Hi, we have a new job for you. A firm that builds aluminium fuel tanks for trucks still welds the end caps on by hand, and can't find enough welders. They want an automatic seam welder that closes both end seams of a tacked tank, by TIG with filler wire as they do now. Others in the trade have asked too, so plan on 20 machines a year.

The tanks are rounded rectangles in section, 280 mm deep and 400 to 700 mm high, with 60 mm corners and a 2.5 mm wall. They are 550 to 2,000 mm long and weigh up to 35 kg; allow 150 kg for a tank with everything that holds it. Each seam lies 35 mm from the tank's end. They weld at 300 to 500 mm/min with up to 350 A per arc, and need a tank every 10 minutes, even at the slow speed. Tacked tanks differ by a few millimetres, but the arc has to stay within 1 mm of the joint. One person loads from the front. The length changes a couple of times a week.

The machine gets 220 V single phase and may draw 3.3 kW; the welding sources and their coolers have their own outlets. Air is 0.4 to 0.6 MPa. Everything has to fit on 6 by 4.5 m of floor, under 3.3 m, and weigh less than 2.5 t. An emergency stop must put out the arcs and stop every motor without dropping a torch or a tank. We have a normal machine and fabrication shop with welding, sheet metal, turning, milling, grinding and paint, plus outside foundries, forges, moulders, gear cutters, heat treaters, electronics assemblers and the usual motion and pneumatics dealers.

---

**What the seam asks for**

The largest seam is 2 × (580 + 160) + 2π × 60 = 1,857 mm long. At 300 mm/min it takes 6.2 minutes. Two seams in turn take 12.4 minutes and miss the 10, so both are welded at once.

1. **Turn the tank, and keep the pool on top.** Torches that circle a fixed tank would have to weld overhead. Turning the tank under a torch that only rises and falls isn't enough either: at the end of the 580 mm flat, the surface would slope atan(290/140) = 64°. So the torches also travel across the tank. A flat side lies level and still while they run along it. Round a corner the spindle turns, and cross travel and lift follow the corner's centre.

2. **Speeds come from the corner.** 500 mm/min on a 60 mm radius is 8.3 rad/min, or 1.3 rpm. The corner's centre is 301 mm from the axis, so the torches must follow at up to 42 mm/s. The spindle reaches 5 rpm, and bridge and lift 167 mm/s.

3. **One bridge and one lift carry both torches.** Both ends have the same section, so separate gantries would only double the servos. Each torch gets two 100 mm trim slides, for height and along the tank, because the two ends of a tacked tank differ.

**Holding a thin tank and getting the current out**

4. **Headstock, tailstock and four jaws at each end.** The jaws slide in slots of a 650 mm steel faceplate. Their lips cover 22 mm of the tank and end 13 mm short of the seam. An 8 mm bevel on their outer edges leaves the torch cup 8 mm to the side for steering after the seam; square edges would leave under 4 mm. An 80 mm cylinder pushes the tail quill with 5,027 mm² × 0.5 MPa = 2.5 kN over a 100 mm stroke. The tail faceplate runs free, so the tank carries it round.

5. **Spindle drive.** If all 150 kg sat 300 mm off the axis, it would need 150 × 9.81 × 0.3 = 441 N m. A 750 W servo drives through a 120:1 planetary reducer and a 20:100 gear pair. The reducer's 210 N m gives 1,050 N m at the spindle; the axis is rated at 500. Two 80 × 140 taper roller bearings take weight and quill thrust.

6. **Most of the current bypasses the bearings.** It flows through the aluminium jaws, faceplate, adapter, spindle and wheel to a copper plate, and the seats between them stay free of paint. Each source has its own 50 mm brush there: 350 A on 19.6 cm² is 18 A/cm².

**A bed that stays open at the front**

7. **Welded tube, U-shaped in plan.** At 20 a year a cast bed of 4.3 m doesn't repay its pattern. Two 100 × 260 × 5 tubes carry 120 × 20 drawn flats as ways. The columns stand on rear wings, behind the tank, and their heads reach forward.

8. **The stocks are clamped down.** At 0.6 MPa the quill pushes with 3.0 kN, 805 mm above the ways. That lifts the tailstock's inner end with 3.0 × 805 / 485 = 5.0 kN. Two clamps there grip with about 15 kN each. 

9. **Handwheels set the length.** Self-locking Tr24x5 screws move both stocks. For two changes a week I leave out two more motor axes.

10. **The loading support has two stages.** A 200 mm screw jack suits it to the tank's height, and a 160 mm air cylinder lifts each tank. At 0.4 MPa the cylinder gives 3,117 mm² × 0.4 = 1.2 kN; tank and top stage need about 0.6 kN. The tank stands upright on nylon rollers against two acetal pegs that put it under the axis.

**Moving two torches without skew**

11. **Bridge.** A 200 × 140 × 5 steel tube spans 3,120 mm. The lift weighs about 110 kg and bends it by roughly 0.3 mm, which stays constant while welding. The blocks on each rail are only 290 mm apart, so a drive at one end would skew the bridge. One servo in the middle turns two equal half shafts, with a belt, pinion and rack at each end. It gives 2.4 × 10 / 0.020 = 1,200 N before losses; 310 kg at 1 m/s² needs 310 N.

12. **Lift.** A servo, a 3:1 reducer and a ball screw of 10 mm lead give 2π × 2.4 × 3 / 0.010 = 4.5 kN before losses, against 1.1 kN of weight. A ball screw runs back, so the motor has a brake.

13. **Beam.** An aluminium slotted profile, 80 × 160, keeps the lifted mass down. Each of a rail's 43 screws has its own slot nut. A long tapped strip would add up pitch errors over 2,520 mm, and an M4 screw has only 0.25 mm each way in its hole.

14. **Trims.** A Tr12x2 screw has a lead angle of 3.3°, so it holds the torch without power.

**Keeping arc starts out of the controls**

15. The gantry's motor cables run from the cabinet through energy chains; the spindle's go down a conduit and the left column's front post. The torch leads stay outside the cabinet: they rise in the left column's rear post and have their own half of the bridge chain. Hoses and leads for support and tailstock lie in trays behind the bed.

16. **Stop.** A safety relay drops both contactors, the servos' torque and the relay board. That stops all ten drive motors and both arcs. The cabinet's fan hangs on the relay board too, because on the terminal row it would run on; the fans and pumps of sources and coolers still do. Brakes, self-locking screws and pilot check valves hold torches, quill and support.

17. **Guard.** Whoever loads stands before a turning tank, a rising support, a closing quill and two arcs. Guarding them is missed so far. Still to be worked out are a screen against arc light, within the 0.6 m of floor depth left, whose front stops axes and arcs when opened, and a two-hand control for support and quill while it is open.

**Making**

- Frames: S235 tube and laser-cut plate, welded. Rail pads, bridge feet and the stocks' soles are faced after welding, because heat moves them.
- Headstock shells and cabinets: sheet, laser-cut and bent.
- Spindle, quill and hubs: C45, turned; running seats on spindle and quill are ground.
- Spindle gears: C45, hobbed and hardened, with bores ground afterwards.
- Ram, carriages and trims: mostly milled, sawn or laser-cut aluminium. The ram ribs' holes for the lift rails are spotted through their own rails: an M5 screw has only 0.25 mm each way, and with ribs drilled apart some rails would need their holes eased.
- Quill bushes and guide tongues: phosphor bronze.
- Bought: rails, racks, screws, bearings, servos, reducers, cylinders, torches, feeders, sources, coolers and controls.

**Assembly and service**

1. Weld the bed; fit lead screws, clamps, gibs and support.
2. Build the headstock aside, with spindle and drive, and lower it onto the ways. Do the same with the tailstock.
3. Bolt down the columns; fit rails and racks, then the tie.
4. Set the bridge on its blocks and connect its drive.
5. Build the lift aside and bolt its saddle to the bridge; hang the beam, then fit carriages and torches.
6. Mount cabinets and pendant, run the cables and home the axes.

The headstock's end door gives access to brushes and gears. Two jack screws set the gear backlash.

**Check against the brief**

- Sections 400 to 700 high: met in reach. The jaws close to under 370, and the torches reach the lowest flat with 23 mm of lift left. But the lips leave a tank only 0.3 mm of play a side. How far the end caps differ, and whether the jaws need more play or sprung lips, has to be worked out before release.
- Lengths 550 to 2,000: met; the torches reach seams from 405 mm apart, a 475 mm tank. For 2,000 mm each stock moves out 655 mm of just over 1,000, and the seams lie within 975 mm of the bed's middle, where the carriages run to 1,207.
- 35 kg tank, 150 kg turning: met by calculation. The support has 1.2 kN for 0.6, the spindle 500 N m for 441.
- 350 A: to be tested. Torches are rated 400 A, sources and brushes 500 A, but the head jaws' contacts carry both arcs' 700 A.
- 300 to 500 mm/min: met; at 500 the corners take 1.3 of 5 rpm and 42 of 167 mm/s.
- A tank every 10 minutes: to be tested; 3.8 minutes remain for loading at the slow speed.
- Arc within 1 mm: missed. Tanks differ by a few millimetres, there is no seam sensor, and the ways aren't planed. Each torch needs a seam sensor that steers its two trims; whether that holds 1 mm, round the corners too, has to be tested.
- Loading by one person: missed for heavy tanks, the rest to be tested. The tank must be rolled 25 mm off the head jaws by hand. At 35 kg it is also over the 25 kg usual for one person's repeated lifts, so loading needs a lifting trolley. How its table reaches over the bed to the rollers, which begin 140 mm behind the bed's front, has to be worked out.
- Length changes: met, but slow. From 690 to 2,000 mm takes about 131 turns per handwheel. Past 450 mm of headstock travel, two control leads must be unplugged and laid in the tray, and for long tanks each wire liner is moved to the torch on its own side.
- 220 V, 3.3 kW: met. The 24 V supply gives 0.6 kW, and at full speed the three servo axes need about 0.5 kW: 441 N m × 0.52 rad/s + (1,100 + 310) N × 0.167 m/s.
- Air: met for support and clamps. At 0.4 MPa the support still lifts its load; at 0.6 MPa the clamps hold the thrust, with about 30 kN against 5.0. At 0.4 MPa the quill presses with 2.0 kN; whether that is enough for the head jaws' contacts is part of the 350 A test.
- Floor: met, about 5.2 by 3.9 m with the pendant swung out.
- Height: met, 2.97 m.
- Mass: estimated at 2,200 kg without the screen; to be weighed with it.
- Emergency stop: missed in part, the rest to be tested. It covers the arcs, every motor that moves tank, torches or wire, and the cabinet's fan, but not the fans and pumps of sources and coolers. The safety relay must also cut their supplies, by a contactor each; whether hot torches bear that has to be tested.

The model that follows doesn't have the seam sensors, the screen, the two-hand control or the contactors for sources and coolers yet, and they hold up its release. Nor does it have the trolley, which stands apart, but must be there before the first heavy tank is loaded.

design.py (build123d, millimetres) builds the pieces and their assembly, and ends with product, the parts list, where each made piece names the folder of its shop programs. Its other words: bodies: what moves as one, the first standing still; joins: how the copies of a body hold; joints: a tree, each at 0 in the pose drawn; stops: copies that meet at the end of a range; couples: gears, screws, belts and cables; followers: pushed along until they touch; cables: drawn only; order: each copy with the way it comes from, and how far; show: about six seconds of the product at work; beside: lies by the product; carries: the load of its use; yearly: how many are made in a year; spec: the ratings, loads, sizes and flows of such a product; drives: what moves each axis; tools: tool points with their payload. Part 1 of 6:

FILE: design.py
"""Automatic fuel tank seam welder: a gantry with two TIG torches over a headstock, a tailstock and a loading support."""

import functools
import math
from collections import defaultdict, namedtuple
from contextlib import contextmanager

from build123d import *


# ---------------------------------------------------------------- Sizes
# x runs along the bed from its middle, y back from its front face, z up from the floor.

# Bed
BED_LENGTH, BED_WIDTH, BED_DEPTH = 4300, 600, 1670
BED_END = BED_LENGTH / 2
FOOT_T, BED_TUBE_W, BED_TUBE_H, BED_TUBE_WALL = 10, 100, 260, 5  # wall
WAY_W, WAY_T = 120, 20
TUBE_TOP = FOOT_T + BED_TUBE_H
BED_TOP = TUBE_TOP + WAY_T
BED_GAP = BED_WIDTH - 2 * BED_TUBE_W
WING_W, WING_L, DECK_T = 680, BED_DEPTH - BED_WIDTH, 5
PAD_W, PAD_L, PAD_T = 200, 1020, 15
BULKHEAD_T, INNER_BULKHEAD_X, CROSS_MEMBER_X = 20, 335, (900, 1550)
MID_FOOT_X, TRAY_L = 680, 1440
LEAD_Z, LEAD_D, LEAD_PITCH, LEAD_SUPPORT_H, LEAD_SUPPORT_TOP = 265, 24, 5, 28, 20
LEAD_SPAN = BED_END - BULKHEAD_T / 2 - INNER_BULKHEAD_X
LEAD_NUT_L, GIB_L, GIB_H, GIB_PLAY, EDGE_PLAY, YOKE_H = 60, 30, 34, 0.35, 0.1, 55
CLAMP_BOLT_Y, CLAMP_RELIEF, TONGUE_L, TONGUE_W, TONGUE_H = 12, 2, 60, 30, 15

# Spindle and work
AXIS_Y, AXIS_Z = 300, 1095
TANK_X, TANK_L, TANK_W, TANK_H, TANK_R, TANK_CAP, TANK_WALL, TANK_TILT, TANK_NECK = 10, 690, 700, 280, 60, 35, 2.5, 34, 80
PLATE_D, PLATE_T, JAW_BASE_H, NEST_H = 650, 12, 50, 48
LIP_H, LIP_STRAIGHT, LIP_FLARE, LIP_BEVEL, LIP_PLAY, JAW_WASHER_T = 22, 13, 4, 8, 0.3, 4  # the bevel makes room for the torch cup
PLATE_OFFSET = TANK_L / 2 + NEST_H + JAW_BASE_H + PLATE_T  # from the tank's middle to a faceplate's back
NOSE_D, NOSE_SPIGOT, NOSE_PCD = 190, 100, 160

# Headstock
HEAD_X0, HEAD_L, BASE_T, HEAD_TOE = -1118, 565, 20, 35
HEAD_X1 = HEAD_X0 + HEAD_L
BASE_TOP = BED_TOP + BASE_T
HEAD_SHOULDER, HEAD_H, HEAD_SLOPE = 840, 995, 150
SHELL_T, SHELL_R, WALL_T, DOOR_WALL_T = 4, 5, 12, 4
HEAD_DOOR = (495, 780)
HEAD_ENTRY = (-900, BED_WIDTH, 400)  # for the cables
SEAT_D, SEAT_FLANGE_T, SEAT_L, SPINDLE_BEARING = 170, 15, 167, (80, 140, 28)
WHEEL_MODULE, WHEEL_TEETH, PINION_TEETH, WHEEL_T = 3, 100, 20, 25
GEAR_CENTRES = WHEEL_MODULE * (WHEEL_TEETH + PINION_TEETH) / 2
PILLAR_L, DRIVE_PLATE_T, BRUSH_R, HOME_DOG_R = 232, 12, 105, 63
BRUSH_D, BRUSH_L, HOLDER_D, HOLDER_FLANGE_T, HOLDER_FLOOR = 50, 25, 62, 12, 3  # 25 A/cm2 at 500 A

# Tailstock
TAIL_X0, TAIL_L = 625, 500
PEDESTAL_FOOT, PEDESTAL_NECK = (655, 1090, 260), (683, 983, 100)  # left x, right x, half width
PEDESTAL_H, PEDESTAL_T, COLLAR_H, TABLE_T, BARREL_FOOT_T = 655, 5, 35, 15, 12
BARREL_X0, BARREL_L, BARREL_W, BARREL_H, BARREL_CHAMFER, BARREL_PLATE_T = 683, 300, 140, 145, 25, 25
BARREL_Z = BASE_TOP + PEDESTAL_H + COLLAR_H + TABLE_T + BARREL_FOOT_T
QUILL_D, QUILL_L, QUILL_STROKE, QUILL_BUSH_D = 80, 384, 100, 90
MOUNT_L, CLAMP_CYLINDER_L, CYLINDER_CAP, CLAMP_STROKE = 78, 253, 35, 125
QUILL_X, QUILL_PIN_X, WEB_SPACING = TANK_X + PLATE_OFFSET + 6, 790, 120
HUB_SPACER_D, INDEX_Z, INDEX_BALL, INDEX_HOLE, UPRIGHT = 52, -45, 8, 6, 90  # the tank is loaded upright
INDEX_TRACK = (10, 30)  # the hardened length of the hub spacer

# Loading support
SUPPORT_BASE_T, SUPPORT_PLATE_T, SUPPORT_MID_Z, SUPPORT_TOP_Z = 12, 10, 447, 515
OUTER_RODS, INNER_RODS, SUPPORT_ROD_L = (480, 300), (330, 260), 400
LIFTER_AT, JACK_AT, LIFTER_STROKE, JACK_STROKE = (0, -85), (70, 70), 160, 200
ROLLER_X, ROLLER_Y, ROLLER_L, ROLLER_H, ROLLER_D = 185, -30, 260, 35, 50
PEG_X, PEG_D, PEG_H, PEG_CHAMFER, PEG_BAR_T, PEG_BAR_L = 105, 40, 90, 2, 15, 150
PEG_RISE = PEG_BAR_T + PEG_H - PEG_CHAMFER - ROLLER_H - ROLLER_D / 2  # where a peg meets the tank's corner, over the rollers
PEG_Y = TANK_H / 2 - TANK_R + math.sqrt(TANK_R ** 2 - (TANK_R - PEG_RISE) ** 2) + PEG_D / 2  # so that it stops the tank under the axis

# Columns
COLUMN_X, COLUMN_W, POST_W, COLUMN_Y0, COLUMN_Y1, COLUMN_TOP = 1560, 120, 100, 700, 1650, 1890
COLUMN_FOOT_T, NOSE_Y, KNEE_H, MID_RAIL_Z = 12, 296, 194, 995
POST_WALL = 6
COLUMN_Z = TUBE_TOP + PAD_T + COLUMN_FOOT_T
HEAD_Z = COLUMN_TOP - POST_W
HEAD_WALL, RAIL_PAD_W, RAIL_PAD_T, RAIL_PAD_L, RAIL_PAD_SHIFT = 8, 70, 7, 1340, 10
RAIL_SEAT_Z = COLUMN_TOP + RAIL_PAD_T
DUCT_Y, DUCT_MOUTH_Y, DUCT_D = COLUMN_Y1 - POST_W / 2, 890, 60  # the torch leads' way up the left column
BAY = COLUMN_Y1 - COLUMN_Y0 - 2 * POST_W
TIE_Z, CONDUIT_Z, SLEEVE_Z, OUTLET_Z = 1625, 900, 470, 375

# Profile rails by size: rail width, rail height, screw, counterbore depth, block width, length and height, block holes across and along, block screw and its thread's depth
Guide = namedtuple("Guide", "rail_w rail_h screw sunk block_w block_l height across along block_screw tapped")
GUIDES = {15: Guide(15, 15, 4, 5.5, 34, 61, 28, 26, 26, 4, 5), 20: Guide(20, 17.5, 5, 8.5, 44, 78, 30, 32, 36, 5, 6), 25: Guide(23, 22, 6, 9, 48, 84, 40, 35, 35, 6, 8)}
OVERTRAVEL, BUFFER_T = 5, 5  # from the end of a servo axis's working stroke to its buffer
RAIL_PITCH = 60
RAIL_LENGTH = {15: 2580, 20: 760, 25: 1290}

# Bridge
BRIDGE_Y, BRIDGE_W, BRIDGE_H, BRIDGE_L, BRIDGE_FOOT_T, BRIDGE_BLOCKS = 1430, 200, 140, 3240, 13, 290
BRIDGE_Z = RAIL_SEAT_Z + GUIDES[25].height + BRIDGE_FOOT_T
BRIDGE_TOP = BRIDGE_Z + BRIDGE_H
BRIDGE_STROKE = 700
FRONT_LIMIT_Y = BRIDGE_Y - (BRIDGE_BLOCKS + GUIDES[25].block_l) / 2 - BRIDGE_STROKE  # its switch
RACK_MODULE, RACK_TEETH, RACK_Z = 2, 212, 1857  # pitch line
RACK_PINION_R = RACK_MODULE * PINION_TEETH / 2
BELT_X, BELT_CENTRES, PULLEY_D = 1378, 180, 38
CROSS_SHAFT_GAP = 2  # its two halves meet in the gearbox
CROSS_SHAFT_L = BELT_X + 22 - CROSS_SHAFT_GAP / 2
KEY_W, KEY_L, KEY_FLOOR, HUB_KEYWAY = 6, 25, 6.5, 12.8  # DIN 6885 on a 20 mm shaft, from its axis
PILLOW_PAD_T, PILLOW_H, PILLOW_HOLES = 25, 33.3, 95  # UCP204
CROSS_Y = BRIDGE_Y + BRIDGE_W / 2 + PILLOW_PAD_T + PILLOW_H
HANGER_X, HANGER_T = 1412, 60
SHELF_X, SHELF_Y, SHELF_Z, SHELF_W, SHELF_L, SHELF_T, SHELF_TILT = 700, 1130, 2365, 300, 480, 6, 22
RISER_X, RISER_Y, SHELF_HOLE, LIFT_RISER, DRIVE_RISER = SHELF_X + 126, 1490, 372, (-202, 1368), (-80, 1490)  # where leads leave the tube
SHELF_POST_H = SHELF_Z - (BRIDGE_Y - SHELF_Y) * math.tan(math.radians(SHELF_TILT)) - BRIDGE_TOP

# Lift
RAM_Y, RAM_Z, RAM_W, RAM_L, RAM_DEPTH, RAM_T, RAM_END_T = 1180, 1895, 216, 770, 112, 20, 15
RIB_X, RIB_W, RIB_H, LIFT_SCREW_Y, LIFT_LEAD, LIFT_STROKE = 80, 25, 65, 1245, 10, 450
LIFT_BLOCK_Z, THRUST_Z, THRUST_H, SADDLE_T = (1944, 2160), 2550, 50, 20
MOTOR_FOOT_T, MOTOR_STAND_H = 20, 55
FOOT_FLOAT = 2  # room under the lift screw's foot bearing

# Beam, carriages and torches
BEAM_L, BEAM_W, BEAM_H, BEAM_Y, BEAM_Z, SLOT_PITCH, SLOT_LIP = 2580, 80, 160, 1085, 2053, 40, 4
BRACKET_T, CARRIAGE_W, CARRIAGE_H, CARRIAGE_T = 15, 130, 210, 15
CARRIAGE_BLOCKS, MIDDLE_STOP_L = 64, 240
STRIP_W, STRIP_T, SLOT_NUT_L = 15, 6, 20  # tapped strips and nuts in the beam's slots
END_STOP_L, END_STOP_AT = 20, (BEAM_L / 2, BEAM_Y - 14, BEAM_Z - 46)  # a screw that keeps the right cross trim's motor clear of the rack
LIFT_DOG_Z = (BEAM_Z, BEAM_Z + LIFT_STROKE + 7)  # the lift's switch senses both: home and upper limit, and the lower limit
LEAD_TURN, NOZZLE_TURN = {-1: 0, 1: -65}, {-1: -35, 1: -100}  # about each torch
BRIDGE_CHAIN_X, LIFT_CHAIN_X, LIFT_CHAIN_Z, CARRIAGE_CHAIN_X = -1697, -143, 2770, {-1: -890, 1: 800}
CARRIAGE_X, CROSS_TRIM_AT = {-1: -230, 1: 295}, {-1: -45, 1: -30}
TRIM_L, TRIM_W, TRIM_H, TRIM_STROKE, TRIM_LEAD = 190, 110, 44, 100, 2
SLIDER_L, SLIDER_TOP, TRIM_RODS, NECK_L, STEPPER_D, STEPPER_L = 60, 52, 50, 70, 86, 90
TORCH_Y, TORCH_TIP_Z, TORCH_D, TORCH_ARM_L, BAR_W, BAR_L, BAR_Z, CLAMP_REACH = 700, 1665, 28, 231, 30, 285, 1815, 25

# Cabinets and pendant
CABINET_Y, CABINET_Z, CABINET_W, CABINET_H, CABINET_DEPTH, SHEET_T = 1150, 1445, 900, 700, 270, 2
CABINET_DOOR = (412, 610)  # each of two leaves
AIR_BOX_Y, AIR_BOX_Z, AIR_BOX_W, AIR_BOX_H, AIR_BOX_DEPTH = 1410, 785, 460, 445, 155
AIR_BOX_DOOR = (400, 400)
DOOR_DEPTH, DOOR_T, DOOR_GAP = 16, 1.5, 3
ARM_AT, ARM_Z, ARM_REACH, ARM_ANGLE, ARM_TUBE = (-1800, 990), 2185, 810, 224, 50
PENDANT_TOP, PENDANT_SIZE, PENDANT_DEPTH, PENDANT_TURN = 1765, 400, 130, 8

# Metric screws: pitch, clearance hole, cap head, counterbore
Thread = namedtuple("Thread", "pitch clear head bore")
METRIC = {3: Thread(0.5, 3.4, 5.5, 6.5), 4: Thread(0.7, 4.5, 7, 8), 5: Thread(0.8, 5.5, 8.5, 10), 6: Thread(1, 6.6, 10, 11), 8: Thread(1.25, 9, 13, 15),
          10: Thread(1.5, 11, 16, 18), 12: Thread(1.75, 13.5, 18, 20), 20: Thread(1.5, 22, 30, 33)}
NUTS = {3: (5.5, 2.4), 5: (8, 4.7), 6: (10, 5.2), 10: (16, 8.4), 12: (18, 10.8)}  # ISO 4032: across flats, height
TIGHT, SNUG = 0.03, 0.01  # interference of the seats of roller bearings, and of ball bearings
SCREW_LENGTHS = (5, 6, 8, 10, 12, 16, 20, 25, 30, 35, 40, 45, 50, 55, 60, 65, 70, 80, 90, 100, 120, 140)

STEEL, SHEET, C45, ALU, BRONZE = "mild steel S235", "steel DC01", "steel C45", "aluminium 6061-T6", "phosphor bronze"
BLUE, CREAM, BLACK, SLATE, RED, GREY = "#0560b8 paint", "#e7e7e0 paint", "#1f2022 paint", "#363b46 paint", "#8f2238 paint", "#c9ccd4 paint"
X, Y, Z = Vector(1, 0, 0), Vector(0, 1, 0), Vector(0, 0, 1)
SIDES = {-1: "left", 1: "right"}
CUT = Mode.SUBTRACT

# ---------------------------------------------------------------- Lists that the pieces and the layout fill

PIECES, PLACES, BODIES, HOLES = {}, defaultdict(list), defaultdict(list), defaultdict(list)
JOINS, JOINTS, STOPS, COUPLES, FOLLOWERS, DRIVES, TOOLS, ORDER, CABLES = [], [], [], [], [], [], [], [], []
ScrewHole = namedtuple("ScrewHole", "kind at along d depth")  # kind: clear, counterbore or tap


def made(name, material, finish):
    """Lists a piece that the shop makes."""
    PIECES[name] = {"folder": name.lower().replace(" ", "_"), "material": material, "finish": finish}
    return functools.cache


def bought(name, sold_as, finish, grams, material="steel", **more):
    """Lists a piece that is bought."""
    PIECES[name] = {"bought": sold_as, "finish": finish, "material": material, "grams": grams, **more}
    return functools.cache


def thread(male, d, pitch, start, end):
    return {"male": male, "d": d, "pitch": pitch, "from": list(start), "to": list(end)}


# ---------------------------------------------------------------- Sketches and features


def grid(dx, dy, x=0, y=0):
    """The corners of a rectangle about (x, y); two points if a side is 0."""
    return sorted({(x + i * dx / 2, y + j * dy / 2) for i in (-1, 1) for j in (-1, 1)})


def polar(r, angle):
    return r * math.cos(math.radians(angle)), r * math.sin(math.radians(angle))


def bolt_circle(d, count, start=0):
    return [polar(d / 2, start + 360 * k / count) for k in range(count)]


def mirrored(half):
    """An outline that is symmetric about the y axis, from its right half."""
    return [*half, *((-p[0], *p[1:]) for p in reversed(half))]


def rectangle(w, h, r=0, centre=(0, 0)):
    with BuildSketch() as sketch:
        with Locations(centre):
            RectangleRounded(w, h, r) if r else Rectangle(w, h)
    return sketch.sketch


def outline(points):
    """A face through (x, y) or (x, y, corner radius)."""
    corners = [tuple(p[:2]) for p in points]
    if sum(a[0] * b[1] - a[1] * b[0] for a, b in zip(corners, corners[1:] + corners[:1])) < 0:
        corners.reverse()
    with BuildSketch() as sketch:
        Polygon(*corners, align=None)
        for x, y, r in (p for p in points if len(p) == 3):
            fillet(sketch.vertices().sort_by_distance((x, y, 0))[0], r)
    return sketch.sketch


def hexagon(flats):
    with BuildSketch() as sketch:
        RegularPolygon(flats / 2, 6, major_radius=False)
    return sketch.sketch


def tube_section(w, h, wall):
    with BuildSketch() as sketch:
        RectangleRounded(w, h, 1.5 * wall)
        RectangleRounded(w - 2 * wall, h - 2 * wall, 0.5 * wall, mode=CUT)
    return sketch.sketch


def inside_of(points, t, r):
    """The line one thickness to the left of a folded line, with the inner bend radius at its corners."""
    line = [Vector(*p) for p in points]
    normals = [Z.cross(b - a).normalized() for a, b in zip(line, line[1:])]
    shifts = [(m + n) / (1 + m.dot(n)) for m, n in zip(normals[:1] + normals, normals + normals[-1:])]
    inner = [tuple(p + s * t)[:2] for p, s in zip(line, shifts)]
    return [inner[0], *((*p, r) for p in inner[1:-1]), inner[-1]]


def folded_section(points, t, r):
    """Sheet of thickness t whose outside follows the points, bending to the left with inner radius r."""
    outer = [points[0], *((*p, r + t) for p in points[1:-1]), points[-1]]
    return outline(outer + inside_of(points, t, r)[::-1])


def gear_section(module, teeth, backlash):
    """Involute teeth of 20 degrees, with one tooth on +x."""
    pitch = module * teeth / 2
    base, tip, root = pitch * math.cos(math.radians(20)), pitch + module, pitch - 1.25 * module
    involute = lambda r: math.tan(a := math.acos(min(base / r, 1))) - a
    half = lambda r: math.degrees((math.pi * module / 2 - backlash) / (2 * pitch) + involute(pitch) - involute(r))
    start = max(base, root)
    steps = 5 if teeth < 50 else 2
    radii = sorted({root, *(start + (tip - start) * k / steps for k in range(steps + 1))})
    tooth = [(r, -half(r)) for r in radii] + [(r, half(r)) for r in reversed(radii)]
    return outline([polar(r, a + 360 * k / teeth) for k in range(teeth) for r, a in tooth])


def block(xs, ys, zs, mode=Mode.ADD):
    """A box between the given limits; a single number is a size about the origin."""
    (x0, x1), (y0, y1), (z0, z1) = (sorted(s) if isinstance(s, tuple) else (-s / 2, s / 2) for s in (xs, ys, zs))
    with Locations((x0, y0, z0)):
        Box(x1 - x0, y1 - y0, z1 - z0, align=Align.MIN, mode=mode)


def boss(d, z0, z1, points=((0, 0),), mode=Mode.ADD):
    """Cylinders along z."""
    with Locations(*((x, y, (z0 + z1) / 2) for x, y in points)):
        Cylinder(d / 2, abs(z1 - z0), mode=mode)


def bore(d, z0, z1, points=((0, 0),)):
    boss(d, z0, z1, points, CUT)


def rod(d, start, end, mode=Mode.ADD):
    """A cylinder from one point to another."""
    run = Vector(end) - Vector(start)
    add(Solid.make_cylinder(d / 2, run.length, Plane(start, z_dir=run)), mode=mode)


def pad(sketch, z0, z1, mode=Mode.ADD, plane=Plane.XY):
    """Extrudes a sketch between two heights over a plane."""
    extrude(plane.offset(z0) * sketch, z1 - z0, dir=plane.z_dir, mode=mode)


def turned(outside, inside=(), lead_in=0.5):
    """Revolves steps (d, z0, z1) about z, and chamfers their edges."""
    out = [(d / 2, z) for d, z0, z1 in outside for z in (z0, z1)]
    hole = [(d / 2, z) for d, z0, z1 in inside for z in (z0, z1)] or [(0, out[0][1]), (0, out[-1][1])]
    ring, points = [Vector(*p) for p in out + hole[::-1]], []
    for before, corner, after in zip(ring[-1:] + ring, ring, ring[1:] + ring[:1]):
        a, b = corner - before, after - corner
        sharp = corner.X and a.cross(b).Z > 0 and min(a.length, b.length) > 2 * lead_in
        points += [corner - a.normalized() * lead_in, corner + b.normalized() * lead_in] if sharp else [corner]
    revolve(Plane.XZ * outline([tuple(p)[:2] for p in points]), Axis.Z)


def pan(w, h, depth, t=SHEET_T):
    """A sheet on z = 0 with four edges folded up, and open corners."""
    relief = 2 * t + 1
    for size, across, plane in ((w, h, Plane.XZ), (h, w, Plane.YZ)):
        section = folded_section([(-size / 2, depth), (-size / 2, 0), (size / 2, 0), (size / 2, depth)], t, t)
        pad(section, relief - across / 2, across / 2 - relief, plane=plane)


def tap_drill(d):
    return round(d - METRIC[d].pitch, 1)


def screw_holes(part, name):
    """Cuts the clearance holes, counterbores and tapped holes of the screws that the layout puts into this piece."""
    cutters = []
    for k, hole in enumerate(HOLES[name]):
        plane = Plane(hole.at, z_dir=hole.along)
        if hole.kind == "tap" and "folder" in PIECES[name]:
            core, drilled = tap_drill(hole.d), hole.depth + 2 * METRIC[hole.d].pitch
            beyond = drilled + 0.3 * core + 1.5
            if part.part.is_inside(hole.at + hole.along * beyond):
                cutters.append(Solid.make_cylinder(core / 2, drilled, plane))
                cutters.append(Solid.make_cone(core / 2, 0, 0.3 * core, plane.offset(drilled)))
            else:  # too little wall would be left: tapped through
                hole = HOLES[name][k] = hole._replace(depth=beyond)
        cutters.append(Solid.make_cylinder(hole.d / 2, hole.depth + 0.01, plane.offset(-0.01)))
    add(cutters, mode=CUT)


# ---------------------------------------------------------------- Standard parts


@functools.cache
def make_screw(standard, d, length):
    with BuildPart() as part:
        boss(d, -length, 0)
        top = {"ISO4762": d, "ISO7380": 0.55 * d, "ISO4026": 0, "ISO4017": 0.64 * d}[standard]
        if standard == "ISO4762":
            boss(METRIC[d].head, 0, top)
        if standard == "ISO7380":
            Cone(0.875 * d, 0.55 * d, top, align=(Align.CENTER, Align.CENTER, Align.MIN))
        if standard == "ISO4017":
            extrude(hexagon(NUTS[d][0]), top)
        else:
            pad(hexagon(0.8 * d if standard == "ISO4762" else 0.5 * d), top - 0.45 * d, top, CUT)
    return part.part


@functools.cache
def make_nut(d):
    flats, high = NUTS[d]
    with BuildPart() as part:
        extrude(hexagon(flats), high)
        bore(d, 0, high)
    return part.part


@functools.cache
def make_grommet(d, t):
    with BuildPart() as part:
        turned([(d + 6, -t - 2, -t), (d + 4, -t, 0), (d + 12, 0, 3)], [(d, -t - 2, 3)])
    return part.part


@functools.cache
def make_ring(bore_d, outer_d, width):
    """A bearing's ring, a seal, a bush or a spacer."""
    with BuildPart() as part:
        boss(outer_d, 0, width)
        bore(bore_d, 0, width)
    return part.part


@functools.cache
def make_pin(d, length):
    """A ground rod, a brush or a cap."""
    with BuildPart() as part:
        boss(d, 0, length)
    return part.part


# Bearings: sold as, bore, inner ring's outside, outside, width, grams
BEARINGS = {"Spindle bearing": ("taper roller bearing 30216", SPINDLE_BEARING[0], 108, *SPINDLE_BEARING[1:], 1700),
            "Hub bearing": ("taper roller bearing 30208, sealed", 40, 58, 80, 20, 430),
            "Thrust bearing": ("paired angular-contact ball bearings 7202 DB", 15, 24, 35, 22, 96),
            "Pinion bearing": ("BEARING 6004", 20, 27, 42, 12, 68),
            "Foot bearing": ("BEARING 6002", 15, 20.4, 32, 9, 30),
            "Trim bearing": ("angular-contact ball bearing 708 A", 8, 12.5, 22, 7, 12)}
for bearing_name, (sold, *_, weight) in BEARINGS.items():
    bought(f"{bearing_name} inner", sold, "steel", 0.4 * weight)
    bought(f"{bearing_name} outer", sold, "steel", 0.6 * weight)


def make_inner_ring(name):
    _, bore_d, middle, _, width, _ = BEARINGS[name]
    return make_ring(bore_d, middle, width)


def make_outer_ring(name):
    _, _, middle, outer_d, width, _ = BEARINGS[name]
    return make_ring(middle + 0.1, outer_d, width)


def guide_name(size):
    return f"linear guide HGR{size} x {RAIL_LENGTH[size]} with HGH{size}CA ball blocks"


for rail_name, size, rail_grams, block_grams in (("Beam", 15, 3680, 180), ("Lift", 20, 1680, 300), ("Bridge", 25, 4140, 510)):
    bought(f"{rail_name} rail", guide_name(size), "stainless steel", rail_grams)
    bought(f"{rail_name} block", guide_name(size), "steel", block_grams)
bought("Rail cap", "rail hole cap C4", "#2a9a78 plastic", 0.1, "PP")
bought("Buffer ring", "rubber buffer washer 22 x 36 x 5", "black rubber", 4, "rubber NBR")


@bought("Buffer pad", "rubber buffer pad 44 x 24 x 5", "black rubber", 6, "rubber NBR")
def make_buffer_pad():
    with BuildPart() as part:
        extrude(rectangle(44, 24, 2), BUFFER_T)
    return part.part


@functools.cache
def make_rail(name, size):
    guide = GUIDES[size]
    half, top = guide.rail_w / 2, guide.rail_h
    with BuildPart() as part:
        waisted = mirrored([(half, 0), (half, top - 10), (half - 2, top - 8), (half - 2, top - 6), (half, top - 4), (half, top)])
        pad(outline(waisted), -RAIL_LENGTH[size] / 2, RAIL_LENGTH[size] / 2, plane=Plane.YZ)
        screw_holes(part, name)
    return part.part


@functools.cache
def make_guide_block(name, size):
    guide = GUIDES[size]
    half, top = guide.rail_w / 2 + 0.05, guide.rail_h
    with BuildPart() as part:
        block(guide.block_l, guide.block_w, (4.5, guide.height))
        track = mirrored([(half, 0), (half, top - 10), (half - 2, top - 8), (half - 2, top - 6), (half, top - 4), (half, top + 0.3)])
        pad(outline(track), -guide.block_l, guide.block_l, CUT, Plane.YZ)
        screw_holes(part, name)
    return part.part


SERVO = "AC servo motor 220 V 750 W, 2.4 N m, 3000 rpm, with 24 V brake and 17-bit encoder"
SERVO_PCD, SERVO_PILOT, SERVO_SHAFT, SERVO_L = 90, 70, 19, 155  # 80 mm servo flange


@bought("Servo case", SERVO, SLATE, 2700)
def make_servo_case():
    with BuildPart() as part:
        extrude(rectangle(80, 80, 4), 10)
        boss(SERVO_PILOT - 0.05, -3, 0)
        pad(rectangle(80, 80), 10, SERVO_L - 30)
        bore(26, 10, SERVO_L, grid(72, 72))  # room for the flange screws
        boss(76, SERVO_L - 30, SERVO_L)  # encoder
        block(24, (38, 54), (85, 115))  # keyed socket
        bore(SERVO_SHAFT + 0.1, -3, 110)
        bore(45, 19.9, 90.1)
        screw_holes(part, "Servo case")
    return part.part


@bought("Servo rotor", SERVO, "steel", 900)
def make_servo_rotor():
    with BuildPart() as part:
        turned([(SERVO_SHAFT, -35, 20), (44, 20, 90), (SERVO_SHAFT, 90, 108)])
        block(SERVO_SHAFT, (SERVO_SHAFT / 2 - 1, SERVO_SHAFT), (-35, -6), CUT)  # flat
    return part.part


# Planetary reducers: sold as, flange, length, pilot, shaft diameter and length, finish, grams of case and output
REDUCERS = {"Spindle reducer": ("planetary reducer 120:1, frame 115, 210 N m", 115, 150, 80, 25, 65, "aluminium", 5600, 1100),
            "Lift reducer": ("planetary reducer 3:1, frame 90, 40 N m", 86, 55, 50, 16, 35, RED, 1320, 220)}
BRIDGE_GEARBOX = "right-angle planetary gearbox 10:1 with keyed 20 mm hollow shaft, 60 N m"
for reducer_name, (sold, *_, colour, case_grams, output_grams) in REDUCERS.items():
    bought(f"{reducer_name} case", sold, colour, case_grams)
    bought(f"{reducer_name} output", sold, "steel", output_grams)
    bought(f"{reducer_name} input", sold, "steel", 260)
bought("Bridge gearbox input", BRIDGE_GEARBOX, "steel", 400)
bought("Bridge gearbox output", BRIDGE_GEARBOX, "steel", 600)


@functools.cache
def make_reducer_case(name):
    _, flange, length, pilot, shaft, *_ = REDUCERS[name]
    with BuildPart() as part:
        extrude(rectangle(flange, flange, 8), 18)
        boss(flange - 4, 18, length - 24)
        pad(rectangle(86, 86, 6), length - 24, length)
        boss(pilot - 0.05, -4, 0)
        bore(shaft + 0.1, -4, 6)
        bore(40.1, 5.9, length)
        bore(SERVO_PILOT, length - 3.2, length)
        screw_holes(part, f"{name} case")
    return part.part


@functools.cache
def make_reducer_output(name):
    _, _, length, _, shaft, reach, *_ = REDUCERS[name]
    with BuildPart() as part:
        turned([(shaft, -reach, 6), (40, 6, length - 38.1)])
        if name == "Spindle reducer":
            block((0, shaft / 2 + 3), 7.96, (-reach + 3, -22))  # key 8 x 7, DIN 6885
        else:
            block((-shaft, 0.5 - shaft / 2), shaft, (-reach, -12), CUT)  # flat
    return part.part


@functools.cache
def make_reducer_input(name, depth=38):
    """The hub for the motor's shaft; z = 0 is the motor's flange."""
    with BuildPart() as part:
        boss(40, -depth, -3.3)
        bore(SERVO_SHAFT, -36, 0)
        screw_holes(part, name)
    return part.part


@functools.cache
def make_coupling(name, d, length, lower, upper):
    with BuildPart() as part:
        turned([(d, 0, 0.35 * length), (d - 4, 0.35 * length, 0.65 * length), (d, 0.65 * length, length)], [(lower, 0, length / 2), (upper, length / 2, length)])
        screw_holes(part, name)
    return part.part


# Their sizes: width, height, bend radius, link pitch, fixed run, moving run, grams
ENERGY_CHAINS = {"Bridge chain": (90, 45, 124, 60, 480, 120, 1900), "Lift chain": (56, 30, 80, 40, 600, 600, 1200), "Tail chain": (40, 25, 55, 32, 224, 704, 600),
                 "Left carriage chain": (40, 18, 41, 28, 812, 592, 600), "Right carriage chain": (40, 18, 41, 28, 722, 533, 550)}
CHAIN_TAB, CHAIN_TAB_T, DRIVEN_CHAINS = 40, 6, ("Bridge chain", "Lift chain")
for chain_name, (wide, high, radius, *_, weight) in ENERGY_CHAINS.items():
    bought(chain_name, f"energy chain {wide} x {high}, R{radius}, with end brackets ({chain_name.lower()})", "#23272e plastic", weight, "PA6")
    if chain_name in DRIVEN_CHAINS:
        bought(f"{chain_name} end", f"moving end bracket for energy chain {wide} x {high}", "#23272e plastic", 0.3 * wide, "PA6")


@functools.cache
def make_energy_chain(name):
    """The bend lies about the origin; the fixed run goes along +x at -y, the moving run at +y."""
    width, height, r, pitch, fixed, moving, _ = ENERGY_CHAINS[name]
    links, cheek, bar = round(math.pi * r / pitch) + 2, 3, 2
    bend = lambda radius: [polar(radius, 90 + 180 * k / links) for k in range(links + 1)]
    band = lambda half: outline([(moving, r + half), *bend(r + half), (fixed, -r - half), (fixed, half - r), *bend(r - half)[::-1], (moving, r - half)])
    with BuildPart() as part:
        pad(band(height / 2), -width / 2, width / 2)
        pad(band(height / 2 - bar), cheek - width / 2, width / 2 - cheek, CUT)
        gaps = [Pos(x, y) for y, run in ((-r, fixed), (r, moving)) for x in range(pitch, run, pitch)]
        gaps += [Rot(0, 0, 180 * k / links) * Pos(0, r) for k in range(links + 1)]
        with Locations(*gaps):  # between the links' cross bars
            Box(pitch / 4, height + 4, width - 2 * cheek, mode=CUT)
            with Locations((0, 0, -width / 2), (0, 0, width / 2)):  # and between their side plates
                Box(1.5, height + 4, 2, mode=CUT)
        if name == "Bridge chain":  # separators keep the torch leads from the motor and sensor cables
            pad(band(height / 2 - bar), -2.5, -1)
        if name in DRIVEN_CHAINS:  # the last link's side plates take the end bracket between them
            block((moving - OVERTRAVEL - 1, moving), (r - height / 2, r + height / 2), width - 2 * cheek, CUT)
        for side, run in [(-1, fixed)] if name in DRIVEN_CHAINS else [(-1, fixed), (1, moving)]:
            block((run - 5, run + CHAIN_TAB), (side * (r + height / 2), side * (r + height / 2 - CHAIN_TAB_T)), width)
        screw_holes(part, name)
    return part.part


@functools.cache
def make_chain_end(name):
    with BuildPart() as part:
        block(CHAIN_TAB, ENERGY_CHAINS[name][0] - 7, (-CHAIN_TAB_T, 0))
        screw_holes(part, f"{name} end")
    return part.part


HINGE, LOCK = "weld-on pin hinge 12 x 60", "key-locking quarter-turn lock with detent, 19 mm, with knob, handle or plain insert"
LOCK_REACH, LOCK_EDGE, LOCK_SQUARE, LOCK_BITE = DOOR_DEPTH + 1 + DOOR_WALL_T + 0.5, 45, 8, 15
PIVOT_EDGE, PIVOT_HOLE, PIVOT_LUG_T = 14, 6.3, 10  # of a flush door


@bought("Hinge pin half", HINGE, CREAM, 35)
def make_hinge_pin_half():
    with BuildPart() as part:
        turned([(12, -30, 0), (6, 0, 30.1), (10, 30.1, 33)])
        block(8, (0, 9), (-30, 0))
    return part.part


@bought("Hinge eye half", HINGE, CREAM, 25)
def make_hinge_eye_half():
    with BuildPart() as part:
        boss(12, 0, 30)
        block((-8, 0), 4, (0, 30))
        bore(6.1, 0, 30)
    return part.part


bought("Lock nut", "ring nut M19x1", "zinc steel", 7, threads=[thread(False, 19, 1, (0, 0, 0), (0, 0, 4))])


@bought("Lock barrel", LOCK, "chrome", 40, threads=[thread(True, 19, 1, (0, 0, 0), (0, 0, -DOOR_DEPTH))])
def make_lock_barrel():
    with BuildPart() as part:
        turned([(19, -DOOR_DEPTH, 0), (28, 0, 5)], [(10.1, -DOOR_DEPTH, 5)])
    return part.part


def lock_rotor():
    """What turns in the barrel, without its grip."""
    turned([(16, -LOCK_REACH, -DOOR_DEPTH - 0.1), (10, -DOOR_DEPTH - 0.1, 5.1), (20, 5.1, 9)])
    block(LOCK_SQUARE, LOCK_SQUARE, (-LOCK_REACH - 2.8, -LOCK_REACH))


@bought("Lock knob", LOCK, "black plastic", 30)
def make_lock_knob():
    with BuildPart() as part:
        lock_rotor()
        block(6, 26, (9, 20))
        boss(16, 9, 20)
        block(2, 8, (12, 20), CUT)  # key slot
        screw_holes(part, "Lock knob")
    return part.part


@bought("Lock handle", LOCK, "chrome", 110)
def make_lock_handle():
    with BuildPart() as part:
        lock_rotor()
        pad(rectangle(14, 100, 6), 9, 18)
        block(2, 8, (12, 18), CUT)  # key slot
        screw_holes(part, "Lock handle")
    return part.part


@bought("Lock insert", LOCK, "chrome", 25)
def make_lock_insert():
    with BuildPart() as part:
        lock_rotor()
        block(2, 12, (6, 9), CUT)  # key slot
        screw_holes(part, "Lock insert")
    return part.part


@made("Lock tongue", STEEL, "zinc steel")
def make_lock_tongue():
    with BuildPart() as part:
        extrude(rectangle(LOCK_EDGE + 9, 18, 6, ((LOCK_EDGE - 9) / 2, 0)), 3)
        block(LOCK_SQUARE + 0.2, LOCK_SQUARE + 0.2, (0, 3), CUT)
    return part.part


@made("Pivot lug", STEEL, CREAM)
def make_pivot_lug():
    with BuildPart() as part:
        block(24, (SHEET_T - DOOR_DEPTH / 2, 10), (0, PIVOT_LUG_T))
        bore(6, 0, PIVOT_LUG_T)
    return part.part


bought("Pivot pin", "spring pin ISO 8752, 6 x 16", "blackened steel", 2)


@bought("Home switch", "inductive proximity switch 18 x 18 x 36 with turnable head, range 5 mm, 24 V PNP", "#e0a020 plastic", 40, "PBT")
def make_home_switch():
    with BuildPart() as part:
        extrude(rectangle(36, 18, 2), 18)
        screw_holes(part, "Home switch")
    return part.part


# ---------------------------------------------------------------- Bed


@made("Bed beam", STEEL, BLUE)
def make_bed_beam():
    with BuildPart() as part:
        extrude(tube_section(BED_TUBE_W, BED_TUBE_H, BED_TUBE_WALL), BED_LENGTH)
    return part.part


@made("Wing beam", STEEL, BLUE)
def make_wing_beam():
    with BuildPart() as part:
        extrude(tube_section(BED_TUBE_W, BED_TUBE_H, BED_TUBE_WALL), WING_L)
    return part.part


@made("Wing tie", STEEL, BLUE)
def make_wing_tie():
    with BuildPart() as part:
        extrude(tube_section(BED_TUBE_W, BED_TUBE_H, BED_TUBE_WALL), WING_W - 2 * BED_TUBE_W)
        rod(8, (0, 0, 60), (0, -BED_TUBE_H, 60), CUT)  # vent
    return part.part


@made("Beam plug", STEEL, BLUE)
def make_beam_plug():
    with BuildPart() as part:
        extrude(rectangle(BED_TUBE_W - 2 * BED_TUBE_WALL, BED_TUBE_H - 2 * BED_TUBE_WALL, 8), DECK_T)  # the corners vent the tube
    return part.part


def way(name):
    with BuildPart() as part:
        extrude(rectangle(WAY_W, WAY_T), BED_LENGTH)
        screw_holes(part, name)
    return part.part


@made("Front way", STEEL, BLUE)
def make_front_way():
    return way("Front way")


@made("Rear way", STEEL, "steel")
def make_rear_way():
    return way("Rear way")


@made("Bulkhead", STEEL, BLUE)
def make_bulkhead():
    seat = LEAD_Z - LEAD_SUPPORT_H - FOOT_T
    with BuildPart() as part:
        extrude(outline(mirrored([(BED_GAP / 2, 0), (BED_GAP / 2, BED_TUBE_H), (48, BED_TUBE_H), (48, seat, 4)])), BULKHEAD_T)
        screw_holes(part, "Bulkhead")
    return part.part


@made("Cross member", STEEL, BLUE)
def make_cross_member():
    with BuildPart() as part:
        extrude(tube_section(COLUMN_W, POST_W, 5), BED_GAP)
        rod(8, (0, 0, 60), (0, -POST_W, 60), CUT)  # vent
    return part.part


@made("Deck", STEEL, BLUE)
def make_deck():
    with BuildPart() as part:
        extrude(outline([(0, 0), (WING_W, 0), (WING_W, WING_L), (PAD_W, WING_L), (PAD_W, WING_L - PAD_L), (0, WING_L - PAD_L)]), DECK_T)
        screw_holes(part, "Deck")
    return part.part


@made("Column pad", STEEL, BLUE)
def make_column_pad():
    with BuildPart() as part:
        extrude(rectangle(PAD_W, PAD_L), PAD_T)
        screw_holes(part, "Column pad")
    return part.part


@made("Anchor foot", STEEL, BLUE)
def make_anchor_foot():
    with BuildPart() as part:
        extrude(rectangle(130, 2 * BED_TUBE_W, 6), FOOT_T)
        bore(22, 0, FOOT_T, [(0, -55)])  # M20 anchor or levelling bolt
    return part.part


@made("Middle foot", STEEL, BLUE)
def make_middle_foot():
    with BuildPart() as part:
        extrude(rectangle(155, BED_TUBE_W + 20, 3), FOOT_T)
    return part.part


@made("Cable tray", SHEET, "#4a4d52 paint")
def make_cable_tray():
    with BuildPart() as part:
        pad(folded_section([(0, 48), (0, 0), (100, 0), (100, 78)], SHEET_T, SHEET_T), -TRAY_L / 2, TRAY_L / 2, plane=Plane.YZ)
        with Locations((0, 100, 58)):  # slots for cable ties
            with GridLocations(60, 0, TRAY_L // 60, 1):
                Box(10, 3 * SHEET_T, 22, mode=CUT)
    return part.part


LEAD_SCREW = "lead screw Tr24x5 with machined ends and bronze block nut, self-locking"


@bought("Lead screw", LEAD_SCREW, "steel", 5400)
def make_lead_screw():
    half = BULKHEAD_T / 2
    with BuildPart() as part:
        turned([(14.95, -half, half + 0.05), (LEAD_D, half + 0.05, LEAD_SPAN - half - 0.05), (14.95, LEAD_SPAN - half - 0.05, LEAD_SPAN + 70)])
        block(15, (6.5, 15), (LEAD_SPAN + 24, LEAD_SPAN + 70), CUT)  # flat
    return part.part


@bought("Lead nut", LEAD_SCREW, "bronze", 850, "bronze")
def make_lead_nut():
    with BuildPart() as part:
        block(60, 36, LEAD_NUT_L)
        bore(LEAD_D + 0.1, -LEAD_NUT_L, LEAD_NUT_L)
        screw_holes(part, "Lead nut")
    return part.part


@bought("Lead support", "screw support block with bronze bearing 15, sizes of BF15", "blackened steel", 400)
def make_lead_support():
    with BuildPart() as part:
        block(70, (-LEAD_SUPPORT_H, LEAD_SUPPORT_TOP), BULKHEAD_T)
        bore(15, -BULKHEAD_T, BULKHEAD_T)
        screw_holes(part, "Lead support")
    return part.part


@made("Screw cover", SHEET, CREAM)
def make_screw_cover():
    half = (LEAD_SPAN + BULKHEAD_T) / 2
    with BuildPart() as part:
        pad(folded_section([(-45, 27), (-45, 0), (45, 0), (45, 27)], SHEET_T, SHEET_T), -half, half, plane=Plane.YZ)
        screw_holes(part, "Screw cover")
    return part.part


@bought("Handwheel", "spoked handwheel 160 with revolving handle, bore 15", "chrome", 1400)
def make_handwheel():
    with BuildPart() as part:
        boss(36, 0, 42)
        revolve(Plane.XZ * rectangle(20, 24, 5, (70, 42)), Axis.Z)
        for x, y in bolt_circle(130, 3, -90):
            rod(12, (x / 7, y / 7, 30), (x, y, 42))
        boss(9, 50, 70, [(0, -70)])
        boss(18, 66, 130, [(0, -70)])
        bore(15, 0, 42)
        screw_holes(part, "Handwheel")
    return part.part


@made("Nut yoke", STEEL, "blackened steel")
def make_nut_yoke():  # reaches round the screw cover
    with BuildPart() as part:
        extrude(rectangle(140, GIB_L), YOKE_H)
        block(100, GIB_L, (12, YOKE_H), CUT)
        screw_holes(part, "Nut yoke")
    return part.part


@made("Gib", "cast iron", "blackened steel")
def make_gib():  # hooks under the way, and is set to its edge in the screws' clearance
    with BuildPart() as part:
        block(GIB_L, (-16, 45), (0, GIB_H))
        block(GIB_L, (-16, EDGE_PLAY), (GIB_H - WAY_T - GIB_PLAY, GIB_H), CUT)
        screw_holes(part, "Gib")
    return part.part


@made("Way clamp", C45, "blackened steel")
def make_way_clamp():  # its heel bears on the stock's base, and its bolt draws its lip up against the way
    with BuildPart() as part:
        block(GIB_L, (-16, 45), (0, GIB_H))
        block(GIB_L, (-16, 37), (GIB_H - CLAMP_RELIEF, GIB_H), CUT)
        block(GIB_L, (-16, 1), (GIB_H - WAY_T, GIB_H), CUT)
        screw_holes(part, "Way clamp")
    return part.part


@made("Guide tongue", BRONZE, "bronze")
def make_guide_tongue():  # is set to the way's edge in the screws' clearance
    with BuildPart() as part:
        extrude(rectangle(TONGUE_W, TONGUE_H), TONGUE_L)
        screw_holes(part, "Guide tongue")
    return part.part


# ---------------------------------------------------------------- Headstock

HEAD_PROFILE = [(BED_WIDTH / 2, 0), (BED_WIDTH / 2, HEAD_SHOULDER), (BED_WIDTH / 2 - HEAD_SLOPE, HEAD_H), (0, HEAD_H)]
HEAD_DOOR_AT = (-22, 472)


def head_wall_outline():
    return outline(mirrored(inside_of(HEAD_PROFILE, SHELL_T, SHELL_R)[:-1]))


@made("Headstock base", STEEL, CREAM)
def make_headstock_base():
    with BuildPart() as part:
        block((0, HEAD_L + HEAD_TOE), BED_WIDTH, (0, BASE_T))
        pad(rectangle(300, 260, 30, (220, 0)), 0, BASE_T, CUT)
        screw_holes(part, "Headstock base")
    return part.part


def shell(name):
    """Half of the housing: side, slope and half the roof."""
    with BuildPart() as part:
        lying = [(z, BED_WIDTH / 2 - y) for y, z in HEAD_PROFILE]
        pad(folded_section(lying, SHELL_T, SHELL_R), -HEAD_L / 2, HEAD_L / 2, plane=Plane.XZ)
        screw_holes(part, name)
    return part.part


@made("Rear shell", STEEL, CREAM)
def make_rear_shell():
    return shell("Rear shell")


@made("Front shell", STEEL, CREAM)
def make_front_shell():
    return shell("Front shell")


@made("Spindle wall", STEEL, CREAM)
def make_spindle_wall():
    with BuildPart() as part:
        extrude(head_wall_outline(), WALL_T)
        bore(SEAT_D + 0.6, 0, WALL_T, [(0, AXIS_Z - BASE_TOP)])
        screw_holes(part, "Spindle wall")
    return part.part


@made("Door wall", STEEL, CREAM)
def make_door_wall():
    with BuildPart() as part:
        extrude(head_wall_outline(), DOOR_WALL_T)
        pad(rectangle(HEAD_DOOR[0] - 2 * LOCK_BITE, HEAD_DOOR[1] - 2 * LOCK_BITE, 10, HEAD_DOOR_AT), 0, DOOR_WALL_T, CUT)
    return part.part


def door(size):
    """A shallow pan, with the lock's hole near one edge."""
    pan(*size, DOOR_DEPTH, DOOR_T)
    bore(19.5, 0, DOOR_T, [(size[0] / 2 - LOCK_EDGE, 0)])


@made("Headstock door", SHEET, CREAM)
def make_headstock_door():
    with BuildPart() as part:
        door(HEAD_DOOR)
    return part.part


# Seat and spindle share one origin, on the outside of the spindle wall.
FRONT_BEARING_Z, REAR_BEARING_Z, WHEEL_Z = -19, -151, -207
NOSE_Z = TANK_X - PLATE_OFFSET - HEAD_X1
SPINDLE_END, SPINDLE_THREAD, WHEEL_BORE, WHEEL_KEY = -232, (70, 2), 75, (20, 12)
SPINDLE_SEATS = (WHEEL_BORE - 0.04, SPINDLE_BEARING[0] + TIGHT)
SPINDLE_RELIEF = (67, WHEEL_Z - 2, WHEEL_Z + 2)
SPINDLE_KEYWAY = (WHEEL_KEY[0] - 0.04, SPINDLE_END - 10, WHEEL_Z + WHEEL_T + 7, WHEEL_BORE / 2 - 7.5, 6.5)  # DIN 6885, P9


def keyway(width, start, end, floor, radius):
    """On the +x side of a shaft, between two z; floor is its distance from the axis."""
    pad(rectangle(width, end - start, radius, (0, (start + end) / 2)), floor, 2 * floor, CUT, Plane.YZ)


@made("Bearing seat", C45, "blackened steel")
def make_bearing_seat():
    seat, width = SPINDLE_BEARING[1] - TIGHT, SPINDLE_BEARING[2]
    with BuildPart() as part:
        turned([(SEAT_D, -SEAT_L, 0), (220, 0, SEAT_FLANGE_T)],
               [(seat, -SEAT_L, REAR_BEARING_Z + width), (128, REAR_BEARING_Z + width, FRONT_BEARING_Z), (seat, FRONT_BEARING_Z, SEAT_FLANGE_T)], 1)
        screw_holes(part, "Bearing seat")
    return part.part


@made("Gland", C45, "blackened steel")
def make_gland():
    with BuildPart() as part:
        turned([(139.9, -6, 0), (174, 0, 14)], [(125, -6, 10), (97, 10, 14)])
        screw_holes(part, "Gland")
    return part.part


@made("Spindle", C45, "steel")
def make_spindle():
    (wheel_seat, journal), width = SPINDLE_SEATS, SPINDLE_BEARING[2]
    with BuildPart() as part:
        turned([(SPINDLE_THREAD[0], SPINDLE_END, WHEEL_Z - 2), SPINDLE_RELIEF, (wheel_seat, WHEEL_Z + 2, WHEEL_Z + 40),
                (journal, WHEEL_Z + 40, FRONT_BEARING_Z + width), (95, FRONT_BEARING_Z + width, NOSE_Z - 22), (39.96, NOSE_Z - 22, NOSE_Z - 7)], lead_in=1)
        keyway(*SPINDLE_KEYWAY)
        screw_holes(part, "Spindle")
    return part.part


PIECES["Spindle"]["threads"] = [thread(True, *SPINDLE_THREAD, (0, 0, SPINDLE_END), (0, 0, WHEEL_Z - 2))]
bought("Front seal", "rotary shaft seal 95 x 125 x 12, NBR", "black rubber", 70, "rubber NBR")
bought("Rear seal", "rotary shaft seal 100 x 140 x 12, NBR", "black rubber", 90, "rubber NBR")


@made("Spindle adapter", C45, "steel")
def make_spindle_adapter():
    with BuildPart() as part:
        turned([(NOSE_D, -22, 0), (NOSE_SPIGOT - 0.3, 0, 10)], [(40, -22, 10)], 1)
        screw_holes(part, "Spindle adapter")
    return part.part


@made("Spindle spacer", C45, "blackened steel")
def make_spindle_spacer():
    length = REAR_BEARING_Z - WHEEL_Z - WHEEL_T
    with BuildPart() as part:
        turned([(100, 0, length)], [(SPINDLE_BEARING[0] + 0.1, 0, length)], 1)
    return part.part


@bought("Wheel key", "parallel key DIN 6885 B 20 x 12 x 25", "steel", 47)
def make_wheel_key():
    with BuildPart() as part:
        block((0, WHEEL_KEY[1]), WHEEL_KEY[0], (0, WHEEL_T))
    return part.part


GEAR_BACKLASH, PINION_W, PINION_BORE, PINION_KEYWAY, RACK_PINION_FACE = 0.15, 30, 25, (8, 15.8), (8, 26)

@made("Spindle wheel", C45, "steel")
def make_spindle_wheel():
    with BuildPart() as part:
        extrude(gear_section(WHEEL_MODULE, WHEEL_TEETH, GEAR_BACKLASH), WHEEL_T)
        bore(WHEEL_BORE, 0, WHEEL_T)
        block((0, WHEEL_BORE / 2 + 4.9), WHEEL_KEY[0], (0, WHEEL_T), CUT)  # keyway, DIN 6885
        bore(6.6, 0, WHEEL_T, bolt_circle(250, 4))  # hold it for boring and hobbing
        screw_holes(part, "Spindle wheel")
    return part.part


@made("Spindle pinion", C45, "steel")
def make_spindle_pinion():
    with BuildPart() as part:
        extrude(gear_section(WHEEL_MODULE, PINION_TEETH, GEAR_BACKLASH), PINION_W)
        turned([(48, -16, 1)])
        bore(PINION_BORE, -16, PINION_W)
        block((0, PINION_KEYWAY[1]), PINION_KEYWAY[0], (-16, PINION_W), CUT)  # keyway, DIN 6885
        screw_holes(part, "Spindle pinion")
    return part.part


@functools.cache
def make_locknut(d, outer, width):
    with BuildPart() as part:
        turned([(outer, 0, width)], [(d, 0, width)])
        with PolarLocations(outer / 2, 4):
            Box(outer / 12, outer / 10, 2 * width, mode=CUT)
    return part.part


bought("Spindle locknut", "self-locking slotted nut GUK M70x2", "steel", 240, threads=[thread(False, *SPINDLE_THREAD, (0, 0, 0), (0, 0, 12))])


@made("Conducting plate", "copper", "copper")
def make_conducting_plate():
    with BuildPart() as part:
        boss(2 * BRUSH_R + BRUSH_D + 10, 0, 8)
        bore(100, 0, 8)
        screw_holes(part, "Conducting plate")
    return part.part


@made("Drive pillar", STEEL, CREAM)
def make_drive_pillar():
    with BuildPart() as part:
        boss(30, 0, PILLAR_L)
        screw_holes(part, "Drive pillar")
    return part.part


@made("Drive plate", STEEL, "blackened steel")
def make_drive_plate():
    with BuildPart() as part:
        extrude(rectangle(390, 360, 15, (0, -130)), DRIVE_PLATE_T)
        pad(rectangle(122, 122, 8, (0, -GEAR_CENTRES)), 0, DRIVE_PLATE_T, CUT)
        bore(HOLDER_D + 0.5, 0, DRIVE_PLATE_T, grid(2 * BRUSH_R, 0))
        screw_holes(part, "Drive plate")
    return part.part


@made("Reducer plate", STEEL, "blackened steel")
def make_reducer_plate():  # shifts on its screws to set the backlash
    with BuildPart() as part:
        extrude(rectangle(200, 140, 5), DRIVE_PLATE_T)
        bore(REDUCERS["Spindle reducer"][3], 0, DRIVE_PLATE_T)
        screw_holes(part, "Reducer plate")
    return part.part


@made("Jack bar", STEEL, "blackened steel")
def make_jack_bar():
    with BuildPart() as part:
        extrude(rectangle(20, 20), 140)
        screw_holes(part, "Jack bar")
    return part.part


@made("Brush holder", "phenolic laminate", "#6b4226 plastic")
def make_brush_holder():
    with BuildPart() as part:
        turned([(HOLDER_D + 28, -HOLDER_FLANGE_T, 0), (HOLDER_D, 0, 38)], [(13, -HOLDER_FLANGE_T, -HOLDER_FLOOR), (BRUSH_D + 0.3, -HOLDER_FLOOR, 38)])
        screw_holes(part, "Brush holder")
    return part.part


BRUSH_SPRING = {"wire": 2.5, "outer": 32, "active_coils": 3, "free_length": 32, "fitted_length": 19}  # 67 N
WELD_LUG_T, WELD_LUG_MOUTH = 4, (0, -60, 11)
bought("Brush", "copper-graphite earthing brush 50 x 25, 500 A, with pigtail", "#5a4034 paint", 270, "graphite")


@bought("Brush stud", "copper terminal stud M12 x 30 with crimp head", "copper", 45, "copper", threads=[thread(True, 12, 1.75, (0, 0, 0), (0, 0, -30))])
def make_brush_stud():  # takes the return cable's pull off the brush
    with BuildPart() as part:
        turned([(12, -30, 0), (24, 0, 5)])
    return part.part


@bought("Weld lug", "tubular cable lug 95 mm2, M12", "copper", 70, "copper")
def make_weld_lug():
    with BuildPart() as part:
        extrude(rectangle(26, 46, 5, (0, -9)), WELD_LUG_T)
        rod(20, (0, -22, WELD_LUG_MOUTH[2]), WELD_LUG_MOUTH)
        bore(13, 0, WELD_LUG_T)
    return part.part


@made("Brush spring", "spring steel", "steel")
def make_brush_spring():
    with BuildPart() as part:
        boss(BRUSH_SPRING["outer"], 0, BRUSH_SPRING["fitted_length"])
        bore(BRUSH_SPRING["outer"] - 2 * BRUSH_SPRING["wire"], 0, BRUSH_SPRING["fitted_length"])
    return part.part


JOYSTICK_BOX, BUTTON_STATION = "control box with two joystick switches, 24 V", "button station with 12 buttons, 2 selectors and handles, 24 V"


@bought("Joystick box", JOYSTICK_BOX, "#dcdde0 plastic", 350, "ABS")
def make_joystick_box():
    with BuildPart() as part:
        extrude(rectangle(135, 75, 6), 44)
        pad(rectangle(138, 78, 7), 44, 62)  # lid
        rod(22, (-67, 0, 24), (-92, 0, 24))  # gland
        screw_holes(part, "Joystick box")
    return part.part


@bought("Joystick", JOYSTICK_BOX, "black plastic", 60, "PA6")
def make_joystick():
    with BuildPart() as part:
        revolve(Plane.XZ * outline([(0, 0), (15, 0), (15, 8), (4, 34), (4, 56), (10, 60), (10, 70), (5, 75), (0, 75)]), Axis.Z)
    return part.part


@bought("Button station", BUTTON_STATION, "#dcdde0 plastic", 900, "ABS")
def make_button_station():
    buttons = [(x, y) for x in (-45, 0, 45) for y in (-88, -46, -4, 38)]
    with BuildPart() as part:
        extrude(rectangle(145, 230, 6), 60)
        pad(rectangle(150, 235) - rectangle(143, 228, 5), 42, 43, CUT)  # the lid's seam
        boss(26, 60, 64, buttons)
        bore(17, 62, 64, buttons)
        rod(22, (0, -115, 28), (0, -140, 28))  # gland
        screw_holes(part, "Button station")
    return part.part


@bought("Station handle", BUTTON_STATION, "black plastic", 50, "PA6")
def make_station_handle():
    with BuildPart() as part:
        pad(folded_section([(0, -65), (40, -65), (40, 65), (0, 65)], 13, 8), -10, 10)
    return part.part


@bought("Station selector", BUTTON_STATION, "black plastic", 30, "PA6")
def make_station_selector():
    with BuildPart() as part:
        boss(32, 0, 12)
        block(8, 30, (12, 28))
    return part.part


# ---------------------------------------------------------------- Faceplates and work

JAW_PLACES = [(0, TANK_W / 2), (90, TANK_H / 2), (180, TANK_W / 2), (270, TANK_H / 2)]  # angle, radius of the tank's side


@made("Faceplate", STEEL, BLACK)
def make_faceplate():
    with BuildPart() as part:
        with BuildSketch():
            Circle(PLATE_D / 2)
            Circle(NOSE_SPIGOT / 2, mode=CUT)
            with PolarLocations(206, 4):
                SlotOverall(210, 12, mode=CUT)
        extrude(amount=PLATE_T)
        screw_holes(part, "Faceplate")
    return part.part


@made("Jaw base", ALU, BLACK)
def make_jaw_base():
    """Both seats stay bare, like its track on the faceplate: the welding current passes through them."""
    with BuildPart() as part:
        extrude(rectangle(50, JAW_BASE_H), 100)
        screw_holes(part, "Jaw base")
    return part.part


@made("Jaw nest", ALU, "aluminium")
def make_jaw_nest():
    """The tank's end lies on the step, its side against the flared lip at x = 0; y is up. It stays bare: the welding current passes through it."""
    top = NEST_H + LIP_H
    with BuildPart() as part:
        profile = [(-45, 0), (15, 0), (15, top - LIP_BEVEL), (15 - LIP_BEVEL, top), (LIP_PLAY + LIP_FLARE, top), (LIP_PLAY, NEST_H + LIP_STRAIGHT), (LIP_PLAY, NEST_H, 11), (-45, NEST_H)]
        pad(outline(profile), -30, 30)
        screw_holes(part, "Jaw nest")
    return part.part


bought("Jaw washer", "heavy washer DIN 7349, 10.5 x 25 x 4", "blackened steel", 13)


@made("Rim block", STEEL, BLACK)
def make_rim_block():
    with BuildPart() as part:
        extrude(rectangle(20, 40), 40)
        screw_holes(part, "Rim block")
    return part.part


TANK = "aluminium fuel tank 120 l, tacked (the work)"


@bought("Tank shell", TANK, "#58aac6 paint", 7700, "aluminium", prop=True)
def make_tank_shell():
    half = TANK_L / 2 - TANK_CAP
    with BuildPart() as part:
        pad(rectangle(TANK_W, TANK_H, TANK_R), -half, half)
        pad(rectangle(TANK_W - 2 * TANK_WALL, TANK_H - 2 * TANK_WALL, TANK_R - TANK_WALL), -half, half, CUT)
        rod(44, (0, 0, TANK_NECK), (-TANK_W, 0, TANK_NECK), CUT)
        for side in (-1, 1):  # pressed stiffening panels
            for x in (-185, 0, 185):
                pad(rectangle(115, 385, 27, (x, 0)), side * (TANK_H / 2 - 4 - TANK_WALL), side * TANK_H / 2, plane=Plane.XZ)
                pad(rectangle(110, 380, 25, (x, 0)), side * (TANK_H / 2 - 4), side * TANK_H / 2, CUT, Plane.XZ)
    return part.part


@bought("Tank cap", TANK, "aluminium", 1700, "aluminium", prop=True)
def make_tank_cap():
    with BuildPart() as part:
        extrude(rectangle(TANK_W, TANK_H, TANK_R), TANK_CAP)
        fillet(part.edges().group_by(Axis.Z)[-1], 12)
        pad(rectangle(TANK_W - 2 * TANK_WALL, TANK_H - 2 * TANK_WALL, TANK_R - TANK_WALL), 0, TANK_CAP - 10, CUT)
        pad(rectangle(TANK_W - 20, TANK_H - 20, TANK_R - 10), 0, TANK_CAP - TANK_WALL, CUT)
        pad(rectangle(TANK_W + 2, TANK_H + 2) - rectangle(TANK_W - 2, TANK_H - 2, TANK_R - 1), 0, 4, CUT)  # the seam's groove
    return part.part


@bought("Tank neck", TANK, "aluminium", 120, "aluminium", prop=True)
def make_tank_neck():
    with BuildPart() as part:
        turned([(90, 0, 4), (62, 4, 20)], [(44, 0, 20)], 1)
    return part.part
